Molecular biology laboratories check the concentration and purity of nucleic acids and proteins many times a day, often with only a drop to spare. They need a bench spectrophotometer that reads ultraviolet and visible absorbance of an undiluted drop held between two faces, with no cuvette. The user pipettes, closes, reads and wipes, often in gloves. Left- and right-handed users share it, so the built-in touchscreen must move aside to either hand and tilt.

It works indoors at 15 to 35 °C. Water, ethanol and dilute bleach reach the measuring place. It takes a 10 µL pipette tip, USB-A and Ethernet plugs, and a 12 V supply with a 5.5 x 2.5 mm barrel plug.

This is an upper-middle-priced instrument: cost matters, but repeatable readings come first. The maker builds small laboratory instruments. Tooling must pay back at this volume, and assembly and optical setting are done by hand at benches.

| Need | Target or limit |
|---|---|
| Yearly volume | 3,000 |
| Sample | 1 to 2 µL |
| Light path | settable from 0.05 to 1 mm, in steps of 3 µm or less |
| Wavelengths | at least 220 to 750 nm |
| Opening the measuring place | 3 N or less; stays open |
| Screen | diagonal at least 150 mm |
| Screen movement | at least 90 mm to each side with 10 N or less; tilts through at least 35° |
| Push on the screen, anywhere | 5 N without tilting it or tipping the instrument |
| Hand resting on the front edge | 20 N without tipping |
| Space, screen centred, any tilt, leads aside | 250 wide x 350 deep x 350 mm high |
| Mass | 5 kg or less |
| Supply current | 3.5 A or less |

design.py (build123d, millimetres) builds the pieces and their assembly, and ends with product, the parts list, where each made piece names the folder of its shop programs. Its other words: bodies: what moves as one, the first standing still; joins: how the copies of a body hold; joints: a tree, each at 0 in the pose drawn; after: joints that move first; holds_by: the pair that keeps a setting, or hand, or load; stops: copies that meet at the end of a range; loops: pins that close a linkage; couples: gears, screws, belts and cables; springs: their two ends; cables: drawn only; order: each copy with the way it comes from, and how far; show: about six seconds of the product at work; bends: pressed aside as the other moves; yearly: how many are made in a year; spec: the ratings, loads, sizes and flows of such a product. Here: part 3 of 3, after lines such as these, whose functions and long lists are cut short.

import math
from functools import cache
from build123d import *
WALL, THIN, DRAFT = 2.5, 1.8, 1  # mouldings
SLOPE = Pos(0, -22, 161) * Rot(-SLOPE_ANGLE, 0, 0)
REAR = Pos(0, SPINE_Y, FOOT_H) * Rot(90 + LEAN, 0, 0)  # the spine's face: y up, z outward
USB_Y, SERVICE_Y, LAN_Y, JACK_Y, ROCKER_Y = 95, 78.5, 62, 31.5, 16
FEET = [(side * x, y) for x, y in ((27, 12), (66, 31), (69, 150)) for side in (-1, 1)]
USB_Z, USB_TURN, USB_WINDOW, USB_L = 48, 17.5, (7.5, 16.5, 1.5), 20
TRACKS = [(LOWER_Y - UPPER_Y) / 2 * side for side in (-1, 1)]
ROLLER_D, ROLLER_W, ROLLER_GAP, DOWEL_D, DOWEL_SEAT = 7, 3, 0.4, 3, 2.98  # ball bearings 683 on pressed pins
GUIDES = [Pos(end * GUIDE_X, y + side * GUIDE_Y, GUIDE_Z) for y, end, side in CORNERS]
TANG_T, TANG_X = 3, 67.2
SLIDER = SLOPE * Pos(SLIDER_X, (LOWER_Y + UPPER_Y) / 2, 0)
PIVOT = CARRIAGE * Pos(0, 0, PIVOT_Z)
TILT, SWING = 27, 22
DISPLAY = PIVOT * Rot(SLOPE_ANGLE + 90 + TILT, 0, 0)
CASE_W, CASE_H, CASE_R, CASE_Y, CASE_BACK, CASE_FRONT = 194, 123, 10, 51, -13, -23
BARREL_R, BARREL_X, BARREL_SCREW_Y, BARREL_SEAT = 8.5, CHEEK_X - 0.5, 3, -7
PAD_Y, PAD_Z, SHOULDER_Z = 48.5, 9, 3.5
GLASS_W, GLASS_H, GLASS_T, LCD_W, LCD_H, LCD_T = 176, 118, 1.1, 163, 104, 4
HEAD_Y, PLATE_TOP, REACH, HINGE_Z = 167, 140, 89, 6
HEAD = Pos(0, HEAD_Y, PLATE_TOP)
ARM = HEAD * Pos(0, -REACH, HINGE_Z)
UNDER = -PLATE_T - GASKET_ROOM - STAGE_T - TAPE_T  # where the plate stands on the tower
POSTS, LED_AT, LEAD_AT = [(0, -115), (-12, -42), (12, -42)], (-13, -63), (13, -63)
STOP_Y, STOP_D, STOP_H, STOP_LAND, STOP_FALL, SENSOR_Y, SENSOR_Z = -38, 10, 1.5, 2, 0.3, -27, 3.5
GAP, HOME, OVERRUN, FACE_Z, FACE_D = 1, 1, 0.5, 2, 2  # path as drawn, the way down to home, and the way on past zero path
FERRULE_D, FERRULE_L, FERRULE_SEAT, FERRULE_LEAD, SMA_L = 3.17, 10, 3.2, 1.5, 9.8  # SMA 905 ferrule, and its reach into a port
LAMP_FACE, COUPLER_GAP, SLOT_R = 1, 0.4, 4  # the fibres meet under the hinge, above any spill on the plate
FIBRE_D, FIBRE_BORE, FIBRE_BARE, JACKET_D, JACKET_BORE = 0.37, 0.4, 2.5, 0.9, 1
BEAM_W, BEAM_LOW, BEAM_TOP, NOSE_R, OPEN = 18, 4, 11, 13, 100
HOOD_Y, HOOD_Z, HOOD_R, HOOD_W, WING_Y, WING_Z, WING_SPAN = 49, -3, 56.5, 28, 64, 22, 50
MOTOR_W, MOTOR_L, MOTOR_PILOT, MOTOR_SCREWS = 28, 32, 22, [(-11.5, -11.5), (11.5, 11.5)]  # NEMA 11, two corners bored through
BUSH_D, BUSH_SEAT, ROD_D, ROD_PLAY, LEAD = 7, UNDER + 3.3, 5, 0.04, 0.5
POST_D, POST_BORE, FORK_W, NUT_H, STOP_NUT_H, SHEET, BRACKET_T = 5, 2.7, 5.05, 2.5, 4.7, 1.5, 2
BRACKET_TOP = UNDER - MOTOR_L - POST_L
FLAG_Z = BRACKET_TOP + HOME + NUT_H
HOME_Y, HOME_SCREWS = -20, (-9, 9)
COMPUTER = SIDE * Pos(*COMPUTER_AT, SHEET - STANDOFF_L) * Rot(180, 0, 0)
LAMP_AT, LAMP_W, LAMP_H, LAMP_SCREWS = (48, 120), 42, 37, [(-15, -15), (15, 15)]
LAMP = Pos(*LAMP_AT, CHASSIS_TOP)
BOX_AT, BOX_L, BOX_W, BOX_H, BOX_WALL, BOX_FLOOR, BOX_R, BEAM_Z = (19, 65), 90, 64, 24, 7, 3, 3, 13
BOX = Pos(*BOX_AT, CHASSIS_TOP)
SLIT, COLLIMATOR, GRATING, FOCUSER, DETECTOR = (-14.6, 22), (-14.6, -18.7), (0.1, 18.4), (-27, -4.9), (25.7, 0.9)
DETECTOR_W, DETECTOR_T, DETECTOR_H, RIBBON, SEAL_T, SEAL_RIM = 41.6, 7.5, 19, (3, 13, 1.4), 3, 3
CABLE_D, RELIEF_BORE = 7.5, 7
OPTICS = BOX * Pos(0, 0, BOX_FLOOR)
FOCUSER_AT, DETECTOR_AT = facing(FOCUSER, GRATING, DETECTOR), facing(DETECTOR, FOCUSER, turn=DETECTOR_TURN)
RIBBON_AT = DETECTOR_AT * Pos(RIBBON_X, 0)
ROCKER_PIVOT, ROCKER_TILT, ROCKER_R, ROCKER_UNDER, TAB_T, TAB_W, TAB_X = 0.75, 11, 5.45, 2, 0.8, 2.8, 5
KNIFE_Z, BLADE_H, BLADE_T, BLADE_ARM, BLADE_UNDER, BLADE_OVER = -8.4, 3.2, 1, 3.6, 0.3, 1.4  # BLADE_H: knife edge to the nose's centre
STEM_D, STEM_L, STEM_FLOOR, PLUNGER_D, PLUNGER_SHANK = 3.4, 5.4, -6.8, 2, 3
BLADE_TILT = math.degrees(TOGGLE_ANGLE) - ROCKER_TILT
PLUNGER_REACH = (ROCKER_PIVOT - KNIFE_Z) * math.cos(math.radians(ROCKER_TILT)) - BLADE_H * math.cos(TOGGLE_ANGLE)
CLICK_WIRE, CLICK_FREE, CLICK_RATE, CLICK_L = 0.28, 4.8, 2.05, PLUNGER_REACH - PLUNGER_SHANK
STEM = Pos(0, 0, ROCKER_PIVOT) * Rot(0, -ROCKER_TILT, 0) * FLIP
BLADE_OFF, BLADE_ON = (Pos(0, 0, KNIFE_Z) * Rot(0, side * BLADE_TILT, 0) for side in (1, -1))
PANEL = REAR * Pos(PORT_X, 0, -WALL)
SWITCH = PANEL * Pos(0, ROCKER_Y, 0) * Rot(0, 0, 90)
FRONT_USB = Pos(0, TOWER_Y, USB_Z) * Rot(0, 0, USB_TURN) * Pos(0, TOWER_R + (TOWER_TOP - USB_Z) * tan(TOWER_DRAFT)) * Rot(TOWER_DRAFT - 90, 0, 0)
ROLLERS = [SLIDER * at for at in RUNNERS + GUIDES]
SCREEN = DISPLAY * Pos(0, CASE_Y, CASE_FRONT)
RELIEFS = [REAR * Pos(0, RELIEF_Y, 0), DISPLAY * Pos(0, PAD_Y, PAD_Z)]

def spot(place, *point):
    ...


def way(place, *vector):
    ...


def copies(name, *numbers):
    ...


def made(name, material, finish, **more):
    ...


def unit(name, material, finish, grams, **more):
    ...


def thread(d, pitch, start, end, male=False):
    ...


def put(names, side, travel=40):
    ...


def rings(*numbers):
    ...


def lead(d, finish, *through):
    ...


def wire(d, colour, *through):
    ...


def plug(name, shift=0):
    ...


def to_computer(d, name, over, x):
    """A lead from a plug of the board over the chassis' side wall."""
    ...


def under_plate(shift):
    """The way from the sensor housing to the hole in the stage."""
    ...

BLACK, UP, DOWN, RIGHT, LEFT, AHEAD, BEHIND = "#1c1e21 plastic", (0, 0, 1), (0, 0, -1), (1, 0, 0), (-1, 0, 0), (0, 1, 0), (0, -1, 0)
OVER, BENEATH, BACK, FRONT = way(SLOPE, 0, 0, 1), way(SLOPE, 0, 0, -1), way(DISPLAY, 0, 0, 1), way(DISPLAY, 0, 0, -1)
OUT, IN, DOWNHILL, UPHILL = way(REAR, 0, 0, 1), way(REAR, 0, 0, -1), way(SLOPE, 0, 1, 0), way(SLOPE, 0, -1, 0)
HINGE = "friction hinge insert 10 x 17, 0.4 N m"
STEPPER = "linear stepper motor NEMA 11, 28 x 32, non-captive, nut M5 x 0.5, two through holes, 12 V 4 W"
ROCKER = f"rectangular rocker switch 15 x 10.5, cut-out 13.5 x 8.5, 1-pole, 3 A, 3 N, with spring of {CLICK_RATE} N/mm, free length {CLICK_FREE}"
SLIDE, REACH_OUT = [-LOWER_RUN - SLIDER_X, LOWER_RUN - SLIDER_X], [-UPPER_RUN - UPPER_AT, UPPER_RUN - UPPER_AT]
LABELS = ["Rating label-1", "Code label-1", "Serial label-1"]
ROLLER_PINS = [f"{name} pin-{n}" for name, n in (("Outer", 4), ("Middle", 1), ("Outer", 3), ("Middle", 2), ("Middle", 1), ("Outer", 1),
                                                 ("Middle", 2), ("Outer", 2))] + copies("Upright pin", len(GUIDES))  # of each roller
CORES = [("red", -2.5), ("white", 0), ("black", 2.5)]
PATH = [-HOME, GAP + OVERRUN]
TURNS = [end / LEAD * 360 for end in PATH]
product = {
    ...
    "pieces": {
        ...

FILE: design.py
        **made("Hinge pin", "stainless steel 303", "stainless steel"), **made("Preload spring", "stainless steel 304", "stainless steel"),
        **made("Bearing keeper", "stainless spring steel 301", "blackened steel"), **made("Diaphragm", "rubber FKM", "black rubber"),
        **made("Guide post", "brass C360", "brass"),
        **made("Home flag", "stainless steel 304", "stainless steel", threads=[thread(ROD_D, LEAD, (0, 0, 0), (0, 0, SHEET))]),
        **made("Motor bracket", "galvanised steel DX51D", "zinc steel"), **made("Chassis", "galvanised steel DX51D", "zinc steel"),
        **made("Control board", "FR4", "green"), **made("Spectrometer body", "aluminium 6061-T6", "black anodised"),
        **made("Spectrometer lid", "aluminium 5052-H32", "black anodised"), **made("Mirror mount", "aluminium 6061-T6", "black anodised"),
        "Deck screw": {"bought": "TAPPING 2.9x9.5"}, "Case screw": {"bought": "TAPPING 2.2x6.5"}, "Cover screw": {"bought": "TAPPING 2.2x13"},
        "Lower rail screw": {"bought": "ISO7380 M4x18", "finish": "blackened steel"},
        "Upper rail screw": {"bought": "ISO7380 M4x16", "finish": "blackened steel"},
        "End block screw": {"bought": "ISO7380 M3x10", "finish": "blackened steel"},
        "Keeper screw": {"bought": "ISO7380 M2.5x5", "finish": "blackened steel"},
        "Barrel screw": {"bought": "ISO7380 M3x8"}, "Head screw": {"bought": "ISO7380 M3x8"},
        "Cap screw": {"bought": "ISO10642 M3x8", "finish": "blackened steel"}, "Clinch nut": {"bought": "CLINCH M3"},

        **{name: {"bought": "ISO7380 M3x6"} for name in ("Tang screw", "Chassis screw", "Board screw", "Unit screw", "Lid screw")},
        "Motor screw": {"bought": "ISO4762 M2.5x50"}, "Sensor screw": {"bought": "ISO7045 M2x4"}, "Flange screw": {"bought": "ISO7045 M2x5"},
        "Ballast screw": {"bought": "ISO7380 M4x8"}, "Pull screw": {"bought": "ISO7380 M3x14"}, "Push screw": {"bought": "ISO4026 M3x8"},
        "Middle pin": {"bought": "ISO2338 3x14"}, "Outer pin": {"bought": "ISO2338 3x8", "finish": "blackened steel"},
        "Upright pin": {"bought": "ISO2338 3x6"}, "Optic stop": {"bought": "ISO2338 3x8"},
        "Roller inner ring": {"bought": "BEARING 683"}, "Roller outer ring": {"bought": "BEARING 683"},
        "Rail washer": {"bought": "ISO7089 M4"}, "Head washer": {"bought": "ISO7089 M3"}, "Rail nut": {"bought": "ISO10511 M4"},
        "Thin nut": {"bought": "ISO4035 M5x0.5"}, "Jack nut": {"bought": "ISO4035 M8x1"}, "Stop nut": {"bought": "ISO4032 M5x0.5"},
        "Standoff": {"bought": "STANDOFF M3x6"}, "Foot": {"bought": "FOOT 12x3"}, "Magnet": {"bought": "MAGNET 6x3"},
        "Bearing inner ring": {"bought": "BEARING 684"}, "Bearing outer ring": {"bought": "BEARING 684"},
        "Wave washer": unit("wave spring washer for bearing 684, 8.8 x 7 x 0.1, free height 1, 8 N", "spring steel", "bright steel", 0.02,
                            flexible=True),
        "Stage LED": unit("side-emitting LED, 5 mm, blue, 3 V 20 mA", "epoxy", "#40a0ff", 0.3),
        "Guide bush": unit("flanged plain bush 5 x 7 x 5, flange 11, plastic", "filled pa6 with solid lubricant", "dark grey plastic", 0.22),
        "Hinge body": unit(HINGE, "steel", "blackened steel", 8),
        "Hinge shaft": unit(HINGE, "steel", "blackened steel", 4.5, threads=[thread(3, 0.5, (TANG_X, 0, -TANG_T / 2), (TANG_X, 0, TANG_T / 2))]),
        "Touch glass": unit("capacitive touch glass 7 inch", "glass", "clear", 60),
        "LCD": unit("LCD module 7 inch, 1280 x 800, with interface board, 5 V 3 W", "glass", "#12344f plastic", 190,
                    threads=[thread(3, 0.5, (0, BARREL_SCREW_Y - CASE_Y, 12.4), (0, BARREL_SCREW_Y - CASE_Y, 5.9))]),
        "Motor": unit(STEPPER, "steel", "blackened steel", 105),
        "Motor nut": unit(STEPPER, "bronze", "brass", 15, threads=[thread(ROD_D, LEAD, (0, 0, -16), (0, 0, -28))]),
        "Hall sensor": unit("linear Hall sensor, flat TO-92, 3.3 V, 30 mV/mT", "epoxy", "black plastic", 0.1),
        "Camera": unit("camera module 4 x 5, 3.3 V 0.1 W", "glass", "black plastic", 0.2),
        "Home sensor": unit("slotted optical sensor, gap 5, 3.3 V", "PC", "black plastic", 1),
        "Arm fibre": unit("quartz fibre, core 0.3, proof-tested to 200 kpsi, jacket 0.9, 160 long", "quartz glass", "#d89a30 plastic", 0.15),
        **{name: unit(f"quartz fibre, core {core}, proof-tested to 200 kpsi, end sleeved to 0.37, jacket 0.9, 330 long", "quartz glass",
                      "#d89a30 plastic", grams) for name, core, grams in (("Lamp fibre", 0.2, 0.02), ("Detector fibre", 0.1, 0.06))},
        "Flash lamp": unit("xenon flash lamp module 12 V 2 W, shielded, SMA 905 port", "aluminium", "aluminium", 110,
                           threads=[thread(3, 0.5, (*xy, 0), (*xy, 6)) for xy in LAMP_SCREWS]),
        "Slit": unit("entrance slit 25 um in an SMA 905 port", "stainless steel", "stainless steel", 7),
        "Collimating mirror": unit("concave mirror 12 x 20, f 41, UV aluminium", "glass", "chrome", 2),
        "Focusing mirror": unit("concave mirror 28 x 18, f 60, UV aluminium", "glass", "chrome", 4.5),
        "Grating": unit("plane grating 10 x 20, 600 lines/mm", "glass", "chrome", 2),
        "Detector": unit("linear CCD detector module with order-sorting filter, 2048 pixels, 5 V 0.3 W", "ceramic", "black plastic", 12),
        "Computer": unit("single-board computer with heat sink, 5 V 4 W", "aluminium", "green plastic", 70),
        "Twin USB socket": unit("stacked USB-A board socket", "steel", "nickel", 5),
        "Service USB socket": unit("USB-B board socket", "steel", "nickel", 3),
        "Ethernet socket": unit("RJ45 board socket with magnetics", "steel", "nickel", 6),
        "Front USB socket": unit("USB-A snap-in panel socket with lead, cut-out 7.5 x 16.5", "pa66", "black plastic", 4),
        "Port cover": unit("USB-B dust cap", "silicone", "black rubber", 0.8),
        "DC jack": unit("DC barrel socket, panel 5.5 x 2.5, M8, 24 V 5 A", "brass", "nickel", 4, threads=[thread(8, 1, (0, 0, 0), (0, 0, -8), True)]),
        "Switch housing": unit(ROCKER, "pa66", "black plastic", 1.3), "Switch rocker": unit(ROCKER, "pa66", "black plastic", 0.5),
        "Switch spring": unit(ROCKER, "spring steel", "bright steel", 0.02), "Switch plunger": unit(ROCKER, "acetal", "white plastic", 0.02),
        "Switch blade": unit(ROCKER, "brass", "silver", 0.1),
    },
    "bodies": {
        "frame": ["Shell-1"],
        "slider": ["Slider-1", *copies("Slider cap", 2), *copies("Cap screw", 2), *copies("Shoe", 2), *copies("Shoe spring", 4),
                   *sorted(set(ROLLER_PINS)), *copies("Roller inner ring", len(ROLLERS))],
        **{f"roller {n}": [f"Roller outer ring-{n}"] for n, _ in enumerate(ROLLERS, 1)},
        "carriage": ["Carriage-1", "Upper rail-1", *copies("Rail nut", 4, 5), *copies("Upper rail screw", 2), *copies("Hinge shaft", 2),
                     *copies("Tang screw", 2)],
        "display": ["Display back-1", "Bezel-1", "Touch glass-1", "LCD-1", "Strain relief-2", "Barrel screw-1", *copies("Case screw", 4),
                    *copies("Hinge body", 2)],
        "arm": ["Arm-1", "Arm cover-1", "Upper pedestal-1", "Thin nut-2", "Arm fibre-1", "Ferrule-2", "Magnet-1", "Magnet cap-1",
                *copies("Cover screw", 2), *copies("Hinge pin", 2), *copies("Bearing inner ring", 2)],
        "rotor": ["Motor nut-1"],
        "pedestal": ["Pedestal screw-1", "Ferrule-1", "Detector fibre-1", "Home flag-1", "Thin nut-1", "Stop nut-1"],
        "rocker": ["Switch rocker-1", "Switch spring-1"], "plunger": ["Switch plunger-1"], "blade": ["Switch blade-1"],
    },
    "joins": [
        *[[name, "Shell-1", "glue"] for name in (*LABELS, *copies("Foot", len(FEET)))],
        ["Strain relief-1", "Shell-1", "snap"], ["Strain relief-2", "Display back-1", "snap"], ["Switch housing-1", "Chassis-1", "snap"],
        ["Front USB socket-1", "Deck-1", "snap"], ["Stage tape-1", "Deck-1", "glue"], ["Stage-1", "Stage tape-1", "glue"],
        *[[name, "Slider-1", "press"] for name in (*copies("Slider cap", 2), *sorted(set(ROLLER_PINS)))],
        *[[f"Roller inner ring-{n}", name, "press"] for n, name in enumerate(ROLLER_PINS, 1)],
        *[[name, "Display back-1", "press"] for name in copies("Hinge body", 2)],  # flats carry the torque, and the tangs keep them in
        *[[f"{screw}-{n}", nut, "glue"] for n in (1, 2) for screw, nut in (  # threadlocker
            ("Tang screw", f"Hinge shaft-{n}"), ("End block screw", "Lower rail-1"), ("Cap screw", "Slider-1"), ("Keeper screw", "Head plate-1"),
            ("Motor screw", "Head plate-1"))],
        ["Thin nut-2", "Upper pedestal-1", "glue"],  # threadlocker
        ["Touch glass-1", "Bezel-1", "glue"], ["LCD-1", "Touch glass-1", "glue"], ["Stage LED-1", "Deck-1", "glue"],
        ["Guide bush-1", "Head plate-1", "press"],
        *[[name, "Head plate-1", "glue"] for name in ("Arm stop-1", "Magnet-2", "Diaphragm-1", "Hall sensor-1", "Camera-1")],
        ["Lamp ferrule-1", "Head plate-1", "glue"],  # silicone, which fills the gap round its nose
        *[[name, "Arm-1", "glue"] for name in ("Ferrule-2", "Magnet-1", "Magnet cap-1", *copies("Hinge pin", 2))],
        *[[f"Bearing inner ring-{n}", f"Hinge pin-{n}", "press"] for n in (1, 2)], ["Ferrule-1", "Pedestal screw-1", "glue"],
        ["Detector fibre-1", "Ferrule-1", "glue"], ["Lamp fibre-1", "Lamp ferrule-1", "glue"], ["Arm fibre-1", "Ferrule-2", "glue"],
        ["Arm fibre-1", "Upper pedestal-1", "glue"],
        *[[name, "Chassis-1", "press"] for name in (*copies("Standoff", 8), *copies("Clinch nut", 4))],
        ["Port cover-1", "Service USB socket-1", "press"],
        *[[name, "Control board-1", "solder"] for name in ("Twin USB socket-1", "Service USB socket-1", "Ethernet socket-1")],
        *[[name, "Spectrometer body-1", "glue"] for name in ("Slit-1", "Collimating mirror-1", "Grating-1", "Detector-1")],
        *[[name, "Spectrometer body-1", "press"] for name in copies("Optic stop", 3)], ["Focusing mirror-1", "Mirror mount-1", "glue"],
    ],
    "joints": [
        {"name": "slide", "type": "slide", "on": "frame", "moves": "slider", "at": spot(SLIDER, 0, TRACKS[1], 0), "axis": RIGHT, "range": SLIDE,
         "holds_by": ["Shoe-2", "Lower rail-1"]},
        {"name": "reach", "type": "slide", "on": "slider", "moves": "carriage", "at": spot(SLIDER, 0, TRACKS[0], 0), "axis": RIGHT,
         "range": REACH_OUT, "holds_by": ["Shoe-1", "Upper rail-1"]},
        *[{"name": f"roller {n}", "type": "hinge", "on": "slider", "moves": f"roller {n}", "at": spot(at, 0, 0, ROLLER_W / 2), "axis": way(at, *UP)}
          for n, at in enumerate(ROLLERS, 1)],
        {"name": "tilt", "type": "hinge", "on": "carriage", "moves": "display", "at": spot(PIVOT), "axis": RIGHT, "range": [-SWING, SWING],
         "holds_by": ["Hinge body-1", "Hinge shaft-1"]},
        {"name": "lift", "type": "hinge", "on": "frame", "moves": "arm", "at": spot(ARM), "axis": RIGHT, "range": [0, OPEN], "holds_by": "hand"},
        {"name": "motor", "type": "hinge", "on": "frame", "moves": "rotor", "at": spot(HEAD, 0, 0, UNDER - 22), "axis": DOWN, "range": TURNS,
         "after": {"lift": 1}},  # past zero path the pedestal itself lifts the arm, which the Hall sensor sees
        {"name": "path", "type": "slide", "on": "frame", "moves": "pedestal", "at": spot(HEAD), "axis": UP, "range": PATH, "after": {"lift": 1}},
        {"name": "power", "type": "hinge", "on": "frame", "moves": "rocker", "at": spot(SWITCH, 0, 0, ROCKER_PIVOT), "axis": way(SWITCH, 0, 1, 0),
         "range": [0, 2 * ROCKER_TILT],
         "holds_by": ["Switch plunger-1", "Switch blade-1"]},
        {"name": "plunger", "type": "slide", "on": "rocker", "moves": "plunger", "at": spot(SWITCH * STEM, 0, 0, STEM_L),
         "axis": way(SWITCH * STEM, *DOWN), "range": [0, PLUNGER_REACH + BLADE_H + KNIFE_Z - ROCKER_PIVOT]},
        {"name": "contact", "type": "hinge", "on": "frame", "moves": "blade", "at": spot(SWITCH * BLADE_OFF), "axis": way(SWITCH, 0, -1, 0),
         "range": [0, 2 * BLADE_TILT]},
    ],
    "loops": [{"between": ["plunger", "blade"], "type": "ball", "at": spot(SWITCH * STEM, 0, 0, PLUNGER_REACH)}],
    "couples": [
        {"follows": "path", "drive": "motor", "ratio": LEAD / 360, "between": ["Pedestal screw-1", "Motor nut-1"]},
        *[{"follows": f"roller {n}", "drive": joint, "between": [f"Roller outer ring-{n}", rail], "friction": True}
          for joint, rail, numbers in (("reach", "Upper rail-1", (1, 2, 3, 4)), ("slide", "Lower rail-1", (5, 6, 7, 8))) for n in numbers],
    ],
    "springs": [{"copy": "Preload spring-1", "from": ["pedestal", spot(HEAD, 0, 0, FLAG_Z + SHEET)],
                 "to": ["frame", spot(HEAD, 0, 0, UNDER - MOTOR_L)]},
                {"copy": "Switch spring-1", "from": ["rocker", spot(SWITCH * STEM)], "to": ["plunger", spot(SWITCH * STEM, 0, 0, CLICK_L)]}],
    "stops": [
        {"joint": "slide", "at": SLIDE[0], "between": ["Slider cap-2", "End block-2"]},
        {"joint": "slide", "at": SLIDE[1], "between": ["Slider cap-1", "End block-1"]},
        {"joint": "reach", "at": REACH_OUT[0], "between": ["Carriage-1", "Slider cap-1"]},
        {"joint": "reach", "at": REACH_OUT[1], "between": ["Carriage-1", "Slider cap-2"]},
        *[{"joint": "tilt", "at": end, "between": ["Display back-1", "Carriage-1"]} for end in (-SWING, SWING)],
        {"joint": "lift", "at": 0, "between": ["Arm-1", "Arm stop-1"]}, {"joint": "lift", "at": OPEN, "between": ["Arm-1", "Head plate-1"]},
        {"joint": "path", "at": PATH[0], "between": ["Thin nut-1", "Motor bracket-1"]},
        {"joint": "path", "at": PATH[1], "between": ["Stop nut-1", "Motor-1"]},
        *[{"joint": "power", "at": end, "between": ["Switch rocker-1", "Switch housing-1"]} for end in (0, 2 * ROCKER_TILT)],
        *[{"joint": "contact", "at": end, "between": ["Switch blade-1", "Switch housing-1"]} for end in (0, 2 * BLADE_TILT)],
    ],
    "bends": [["Diaphragm-1", "Ferrule-1"]],
    "cables": [
        lead(CABLE_D, "black rubber", ("display", spot(DISPLAY, 0, PAD_Y, CASE_FRONT + GLASS_T + LCD_T + 7), BACK),
             ("display", spot(RELIEFS[1], 0, 0, 4), BACK),
             ("carriage", (8, -71, 200), (0.3, -0.5, -0.8)), ("carriage", (8, -108, 174), (-0.15, -0.9, -0.45)),
             ("slider", (1, -131, 157), (-0.1, -0.1, -1)),
             ("frame", (0, -114, 148), (0, 1, -0.3)), ("frame", (0, -39, 128), (0, 1, -0.25)), ("frame", spot(RELIEFS[0], 0, 0, 4), IN),
             ("frame", spot(RELIEFS[0], 0, 0, -8), IN)),
        wire(4, "black", (spot(RELIEFS[0], 0, 0, -8), IN), ((-30, 24, 119), LEFT), (spot(COMPUTER, -23, -24, 10), RIGHT)),
        wire(1.5, "red", (spot(PANEL, 0, JACK_Y - 2, -13), IN), (spot(SWITCH, 5, 0, -16.5), OUT)),
        wire(1.5, "red", (spot(SWITCH, 0, 0, -16.5), IN), ((-11, 27, 40), UP), plug("supply", -2)),
        wire(1.5, "black", (spot(PANEL, 0, JACK_Y + 2, -13), IN), plug("supply", 2)),
        *[wire(1.2, colour, (spot(HEAD, -shift, -MOTOR_W / 2 - 4, UNDER - MOTOR_L + 5), BEHIND), plug("motor", -shift))
          for colour, shift in (("red", -3.75), ("blue", -1.25), ("green", 1.25), ("black", 3.75))],
        *[wire(1, colour, (spot(HEAD, shift / 2 - 4.5, HOME_Y - 2.5, BRACKET_TOP + 3), BEHIND), plug("home", shift)) for colour, shift in CORES],
        wire(1.5, "grey", (spot(HEAD, 0, SENSOR_Y - 2.5, 3), DOWN), *under_plate(-1), plug("head", -2.5)),
        *[wire(1, colour, (spot(HEAD, LED_AT[0] + shift, LED_AT[1], UNDER - WALL - 5), DOWN), plug("head", 3.75 + shift))
          for colour, shift in (("red", -1.25), ("black", 1.25))],
        wire(1, "black", (spot(HEAD, 0, SENSOR_Y + 0.2, SENSOR_Z), BEHIND), *under_plate(1), ((-30, 116, 122), LEFT),
             (spot(COMPUTER, 21, -24, 10), RIGHT)),
        *[wire(1.2, colour, (spot(LAMP, -LAMP_W / 2, shift, 30), LEFT), plug("lamp", shift)) for colour, shift in CORES],
        wire(2.5, "black", (spot(OPTICS * RIBBON_AT, 0, 0, DETECTOR_H + 6), UP), ((-30, 70, 119), LEFT), (spot(COMPUTER, 0, -24, 10), RIGHT)),
        wire(3, "black", (spot(FRONT_USB, 0, -2, -USB_L), way(FRONT_USB, *DOWN)), ((-30, 150, 70), LEFT), (spot(COMPUTER, 12, -24, 10), RIGHT)),
        *[wire(1.2, colour, (spot(FRONT_USB, shift, -6, -USB_L), way(FRONT_USB, *DOWN)), ((-4, 110, 88 + shift), BEHIND), plug("front", shift))
          for colour, shift in (("red", -1.25), ("black", 1.25))],
        to_computer(4, "usb", 40, -17), to_computer(3, "network", 46, -11), to_computer(3, "computer", 60, -6),
        wire(JACKET_D, "#d89a30", (spot(LAMP, 0, 0, LAMP_H + 12), UP), (spot(LAMP, 0, 0, LAMP_H + 38), UP), ((50, 85, 118), BEHIND),
             ((52, 50, 84), DOWN), ((26, 64, 54), (-2, 1, 0)), ((0, 78, 84), UP), (spot(HEAD, 0, -REACH, LAMP_FACE - 14), UP)),
        lead(JACKET_D, "#d89a30 plastic", ("pedestal", spot(HEAD, 0, 0, FACE_Z - 64), DOWN),
             *[("frame", *point) for point in (((-3, 128, 28), BEHIND), ((-3, 102, 54), UP), ((0, 128, 80), AHEAD), ((4, 155, 53), DOWN))],
             *[("frame", spot(BOX, SLIT[0], SLIT[1] + SMA_L + plug_l, BEAM_Z), BEHIND) for plug_l in (28, 0)]),
    ],
    "order": [
        put("Shell-1", UP),
        put(copies("Foot", len(FEET)), DOWN), put(LABELS, OUT),
        put("Lower rail-1", BENEATH), put(copies("Lower rail screw", 3), BENEATH), put(copies("Rail washer", 3), OVER),
        put(copies("Rail nut", 3), OVER),
        {"group": "spectrometer", "steps": [
            put("Spectrometer body-1", UP), put(copies("Optic stop", 3), UP), {"put": ["Slit-1"], "path": [(0, -8, 0), (0, 0, 40)]},
            put(["Collimating mirror-1", "Grating-1", "Detector-1"], UP), put(copies("Push screw", 3), LEFT),
            {"group": "mirror", "steps": [put("Mirror mount-1", UP), put("Focusing mirror-1", way(FOCUSER_AT, *RIGHT))]},
            put("@mirror", UP), put("Pull screw-1", LEFT), put("Light seal-1", UP), put("Spectrometer lid-1", UP),
            put(copies("Lid screw", 4), UP)]},  # the mirror is then set on the xenon lines, and its screws are locked with varnish
        {"group": "board", "steps": [put("Control board-1", RIGHT), put(["Twin USB socket-1", "Service USB socket-1", "Ethernet socket-1"], RIGHT)]},
        {"group": "chassis", "steps": [
            put("Chassis-1", UP), put(copies("Clinch nut", 4), UP), put(copies("Standoff", 4), LEFT), put(copies("Standoff", 5, 6, 7, 8), RIGHT),
            put("DC jack-1", OUT), put("Jack nut-1", IN),
            put([f"Switch {part}-1" for part in ("housing", "rocker", "spring", "plunger", "blade")], OUT),
            {"put": ["@board"], "path": [way(REAR, 0, 0, -6), (120, 0, 0)]}, put(copies("Board screw", 4), RIGHT),
            put("Computer-1", LEFT), put(copies("Board screw", 5, 6, 7, 8), LEFT),
            put("@spectrometer", RIGHT, 110), put("Flash lamp-1", UP, 120), put(copies("Unit screw", 6), DOWN)]},
        put("@chassis", OVER, 220), put(copies("Chassis screw", 4), DOWN), put(["Port cover-1", "Strain relief-1"], OUT),
        put(copies("Ballast", 2), UP, 60), put(copies("Ballast screw", 4), DOWN),
        {"group": "arm", "steps": [
            put("Arm-1", UP), put(["Ferrule-2", "Upper pedestal-1", "Magnet-1"], DOWN), put("Magnet cap-1", DOWN), put("Thin nut-2", UP),
            put("Arm fibre-1", UP),  # threaded through the arm, then bonded and polished before its two ends are seated
            put("Arm cover-1", UP, 60), put(copies("Cover screw", 2), DOWN)]},
        {"group": "lamp lead", "steps": [put("Lamp ferrule-1", UP), put("Lamp fibre-1", DOWN)]},
        {"group": "head", "steps": [
            put("Head plate-1", UP), put(["Arm stop-1", "Diaphragm-1"], UP),
            put(["Guide bush-1", "Hall sensor-1", "Magnet-2"], DOWN), put("Camera-1", AHEAD),
            put("@arm", UP), put("Hinge pin-1", RIGHT), put("Hinge pin-2", LEFT),
            *[put([f"Bearing inner ring-{n}", f"Bearing outer ring-{n}"], side) for n, side in ((1, RIGHT), (2, LEFT))], put("Wave washer-1", RIGHT),
            *[put(f"{name}-{n}", side) for n, side in ((1, RIGHT), (2, LEFT)) for name in ("Bearing keeper", "Keeper screw")],
            put("@lamp lead", DOWN), put(copies("Flange screw", 2), DOWN)]},  # tightened where the most light leaves the upper pedestal
        {"group": "detector lead", "steps": [put("Ferrule-1", UP), put("Detector fibre-1", DOWN)]},
        {"group": "pedestal", "steps": [put("Pedestal screw-1", UP), put("@detector lead", UP, 70)]},
        {"group": "drive", "steps": [
            put(["Motor-1", "Motor nut-1"], UP), put("@pedestal", UP, 70),
            *[put(name, DOWN) for name in ("Stop nut-1", "Preload spring-1", "Home flag-1", "Thin nut-1")]]},  # locked with a gauge on the face
        {"group": "bracket", "steps": [put("Motor bracket-1", UP), put("Home sensor-1", UP), put(copies("Sensor screw", 2), UP)]},
        {"group": "deck", "steps": [
            put("Deck-1", UP), *[put(name, UP, 70) for name in ("Stage tape-1", "Stage-1", "Gasket-1", "@head")],
            put([*copies("Head washer", 3), "Stage LED-1"], DOWN),
            put(copies("Head screw", 3), DOWN), put("@drive", DOWN, 130), put(copies("Guide post", 2), DOWN, 100), put("@bracket", DOWN, 100),
            put(copies("Motor screw", 2), DOWN, 130), put("Front USB socket-1", way(FRONT_USB, *UP))]},
        put("@deck", OVER, 150), put(copies("Deck screw", 6), BENEATH, 14),
        {"group": "front", "steps": [put("Bezel-1", BACK), put("Touch glass-1", FRONT), put("LCD-1", BACK)]},
        {"group": "display", "steps": [
            put("Display back-1", BACK), put("Strain relief-2", BACK), put(["Hinge body-1", "Hinge shaft-1"], RIGHT, 60),
            put(["Hinge body-2", "Hinge shaft-2"], LEFT, 60),
            put("@front", FRONT), put([*copies("Case screw", 4), "Barrel screw-1"], BACK)]},
        {"group": "slider", "steps": [
            put("Slider-1", OVER), put(copies("Shoe spring", 4), OVER), put(copies("Shoe", 2), RIGHT, 50),  # a punch holds each spring down
            {"put": copies("Middle pin", 2), "path": [way(SLOPE, 0, 11, 0), way(SLOPE, 0, 0, 20)]},
            put(copies("Outer pin", 2), DOWNHILL), put(copies("Outer pin", 3, 4), UPHILL), put(copies("Upright pin", len(GUIDES)), OVER),
            *[{"put": rings(n), "path": [way(at, 0, 0, 4.5), way(SLOPE, 0, 0, 20)]} for n, at in enumerate(ROLLERS, 1)],
            *[put(f"{name}-{n}", side) for n, side in ((1, RIGHT), (2, LEFT)) for name in ("Slider cap", "Cap screw")],
            put("Upper rail-1", RIGHT, 100)]},
        {"group": "screen", "steps": [
            put("Carriage-1", OVER), put(copies("Rail nut", 4, 5), OVER), put("@display", OVER, 60), put(copies("Tang screw", 2), BENEATH),
            put("@slider", BENEATH), put(copies("Upper rail screw", 2), BENEATH)]},
        put("@screen", RIGHT, 220),
        put("End block-1", RIGHT), put("End block-2", LEFT), put("End block screw-1", RIGHT), put("End block screw-2", LEFT),
    ],
    "show": [
        {"move": {"power": 2 * ROCKER_TILT}, "seconds": 0.4}, {"light": True, "seconds": 0.3},
        {"move": {"tilt": -SWING + 4, "slide": 45, "reach": 20}, "seconds": 1.4}, {"move": {"lift": OPEN}, "seconds": 1.2},
        {"move": {"lift": 0}, "seconds": 1.2},
        {"move": {"motor": (GAP - 0.03) / LEAD * 360}, "seconds": 0.8}, {"move": {"motor": 0}, "seconds": 0.8},
    ],
    "spec": {
        "size": [203, 265, 304], "volts": 12, "watts": 23, "range_c": [15, 35], "mates": [],
        "wetted": ["Ferrule-1", "Upper pedestal-1", "Detector fibre-1", "Arm fibre-1", "Diaphragm-1"], "meets": ["water", "ethanol", "bleach"],
        "work": [{"drive": "motor", "by": "motor", "out": "path", "travel": PATH[1] - PATH[0], "newtons": 3, "rated": 60}],
        "loads": [{"joint": "lift", "newtons": 20}, {"joint": "tilt", "newtons": 30},
                  {"on": "Bezel-1", "newtons": 3, "way": BACK, "at": spot(SCREEN)}],
        "acts": [
            {"act": "plug in the supply", "mate": "DC plug 5.5 x 2.5", "hold": "Shell-1", "at": spot(PANEL, 0, JACK_Y, 3.5),
             "by": ["the socket's contact spring"],
             "curve": [[0, 0], [3, 10], [9.5, 12]], "source": "worked"},
            {"act": "key press", "joint": "power", "from": 0, "to": 2 * ROCKER_TILT, "grip": "Switch rocker-1", "at": spot(SWITCH, 4, 0, 3.5),
             "hold": "Shell-1",
             "by": ["Switch spring-1", ["Switch plunger-1", "Switch blade-1"]],
             "curve": [[0, 3.3], [5, 1.8], [11, 0.4], [12.5, 0], [17, -1], [22, -1.9]], "source": "worked"},
            {"act": "slide the screen", "joint": "slide", "from": 0, "to": SLIDE[1], "grip": "Bezel-1", "at": spot(DISPLAY, -CASE_W / 2, 8, -19),
             "hold": "Shell-1",
             "by": ["Shoe spring-3", "Shoe spring-4", ["Shoe-2", "Lower rail-1"]],
             "curve": [[0, 0], [1, 6], [3, 5], [SLIDE[1], 5]], "source": "worked"},
            {"act": "slide the screen further", "joint": "reach", "from": 0, "to": REACH_OUT[1], "grip": "Bezel-1",
             "at": spot(DISPLAY, -CASE_W / 2, 8, -19), "hold": "Shell-1",
             "by": ["Shoe spring-1", "Shoe spring-2", ["Shoe-1", "Upper rail-1"]],
             "curve": [[0, 0], [1, 6], [3, 5], [REACH_OUT[1], 5]], "source": "worked"},
            {"act": "tilt the screen", "joint": "tilt", "from": 0, "to": -SWING, "grip": "Display back-1",
             "at": spot(DISPLAY, 0, CASE_Y + 50, CASE_BACK + 1.9), "hold": "Shell-1",
             "by": ["friction of the two bought hinge inserts"], "curve": [[0, 0], [-1, 8], [-3, 7.4], [-SWING, 6.8]], "source": "worked"},
            {"act": "lean the screen back", "joint": "tilt", "from": 0, "to": SWING, "grip": "Bezel-1", "hold": "Shell-1",
             "at": spot(DISPLAY, 0, CASE_Y + 60, CASE_FRONT),
             "by": ["friction of the two bought hinge inserts"], "curve": [[0, 0], [1, 6.9], [3, 6.4], [SWING, 5.7]], "source": "worked"},
            {"act": "lift the arm", "joint": "lift", "from": 0, "to": OPEN, "grip": "Arm cover-1", "at": spot(ARM, WING_SPAN / 2 - 3, WING_Y, WING_Z),
             "hold": "Shell-1",
             "by": ["Magnet-1", "Magnet-2"], "curve": [[0, 1.4], [2, 0.9], [6, 0.5], [45, 0.15], [70, 0], [OPEN, -0.2]], "source": "worked"},
            {"act": "pipette the drop", "mate": "tip 10", "at": spot(HEAD, 0, 0, FACE_Z), "hold": "Shell-1", "by": ["the tip touches the pedestal"],
             "curve": [[0, 0], [0.2, 0.3]], "source": "worked"},
            {"act": "lower the arm", "joint": "lift", "from": OPEN, "to": 0, "grip": "Arm cover-1",
             "at": spot(ARM, WING_SPAN / 2 - 3, WING_Y, WING_Z), "hold": "Shell-1",
             "by": ["Magnet-1", "Magnet-2"], "curve": [[OPEN, 0.2], [70, 0], [45, -0.15], [6, -0.5], [2, -0.9], [0, -1.4]], "source": "worked"},
            {"act": "wipe both faces", "mate": "laboratory wipe", "at": spot(HEAD, 0, 0, FACE_Z), "hold": "Arm cover-1",
             "by": ["friction of the wipe"],
             "curve": [[0, 0], [2, 2], [20, 2]], "source": "worked"},
        ],
    },
}
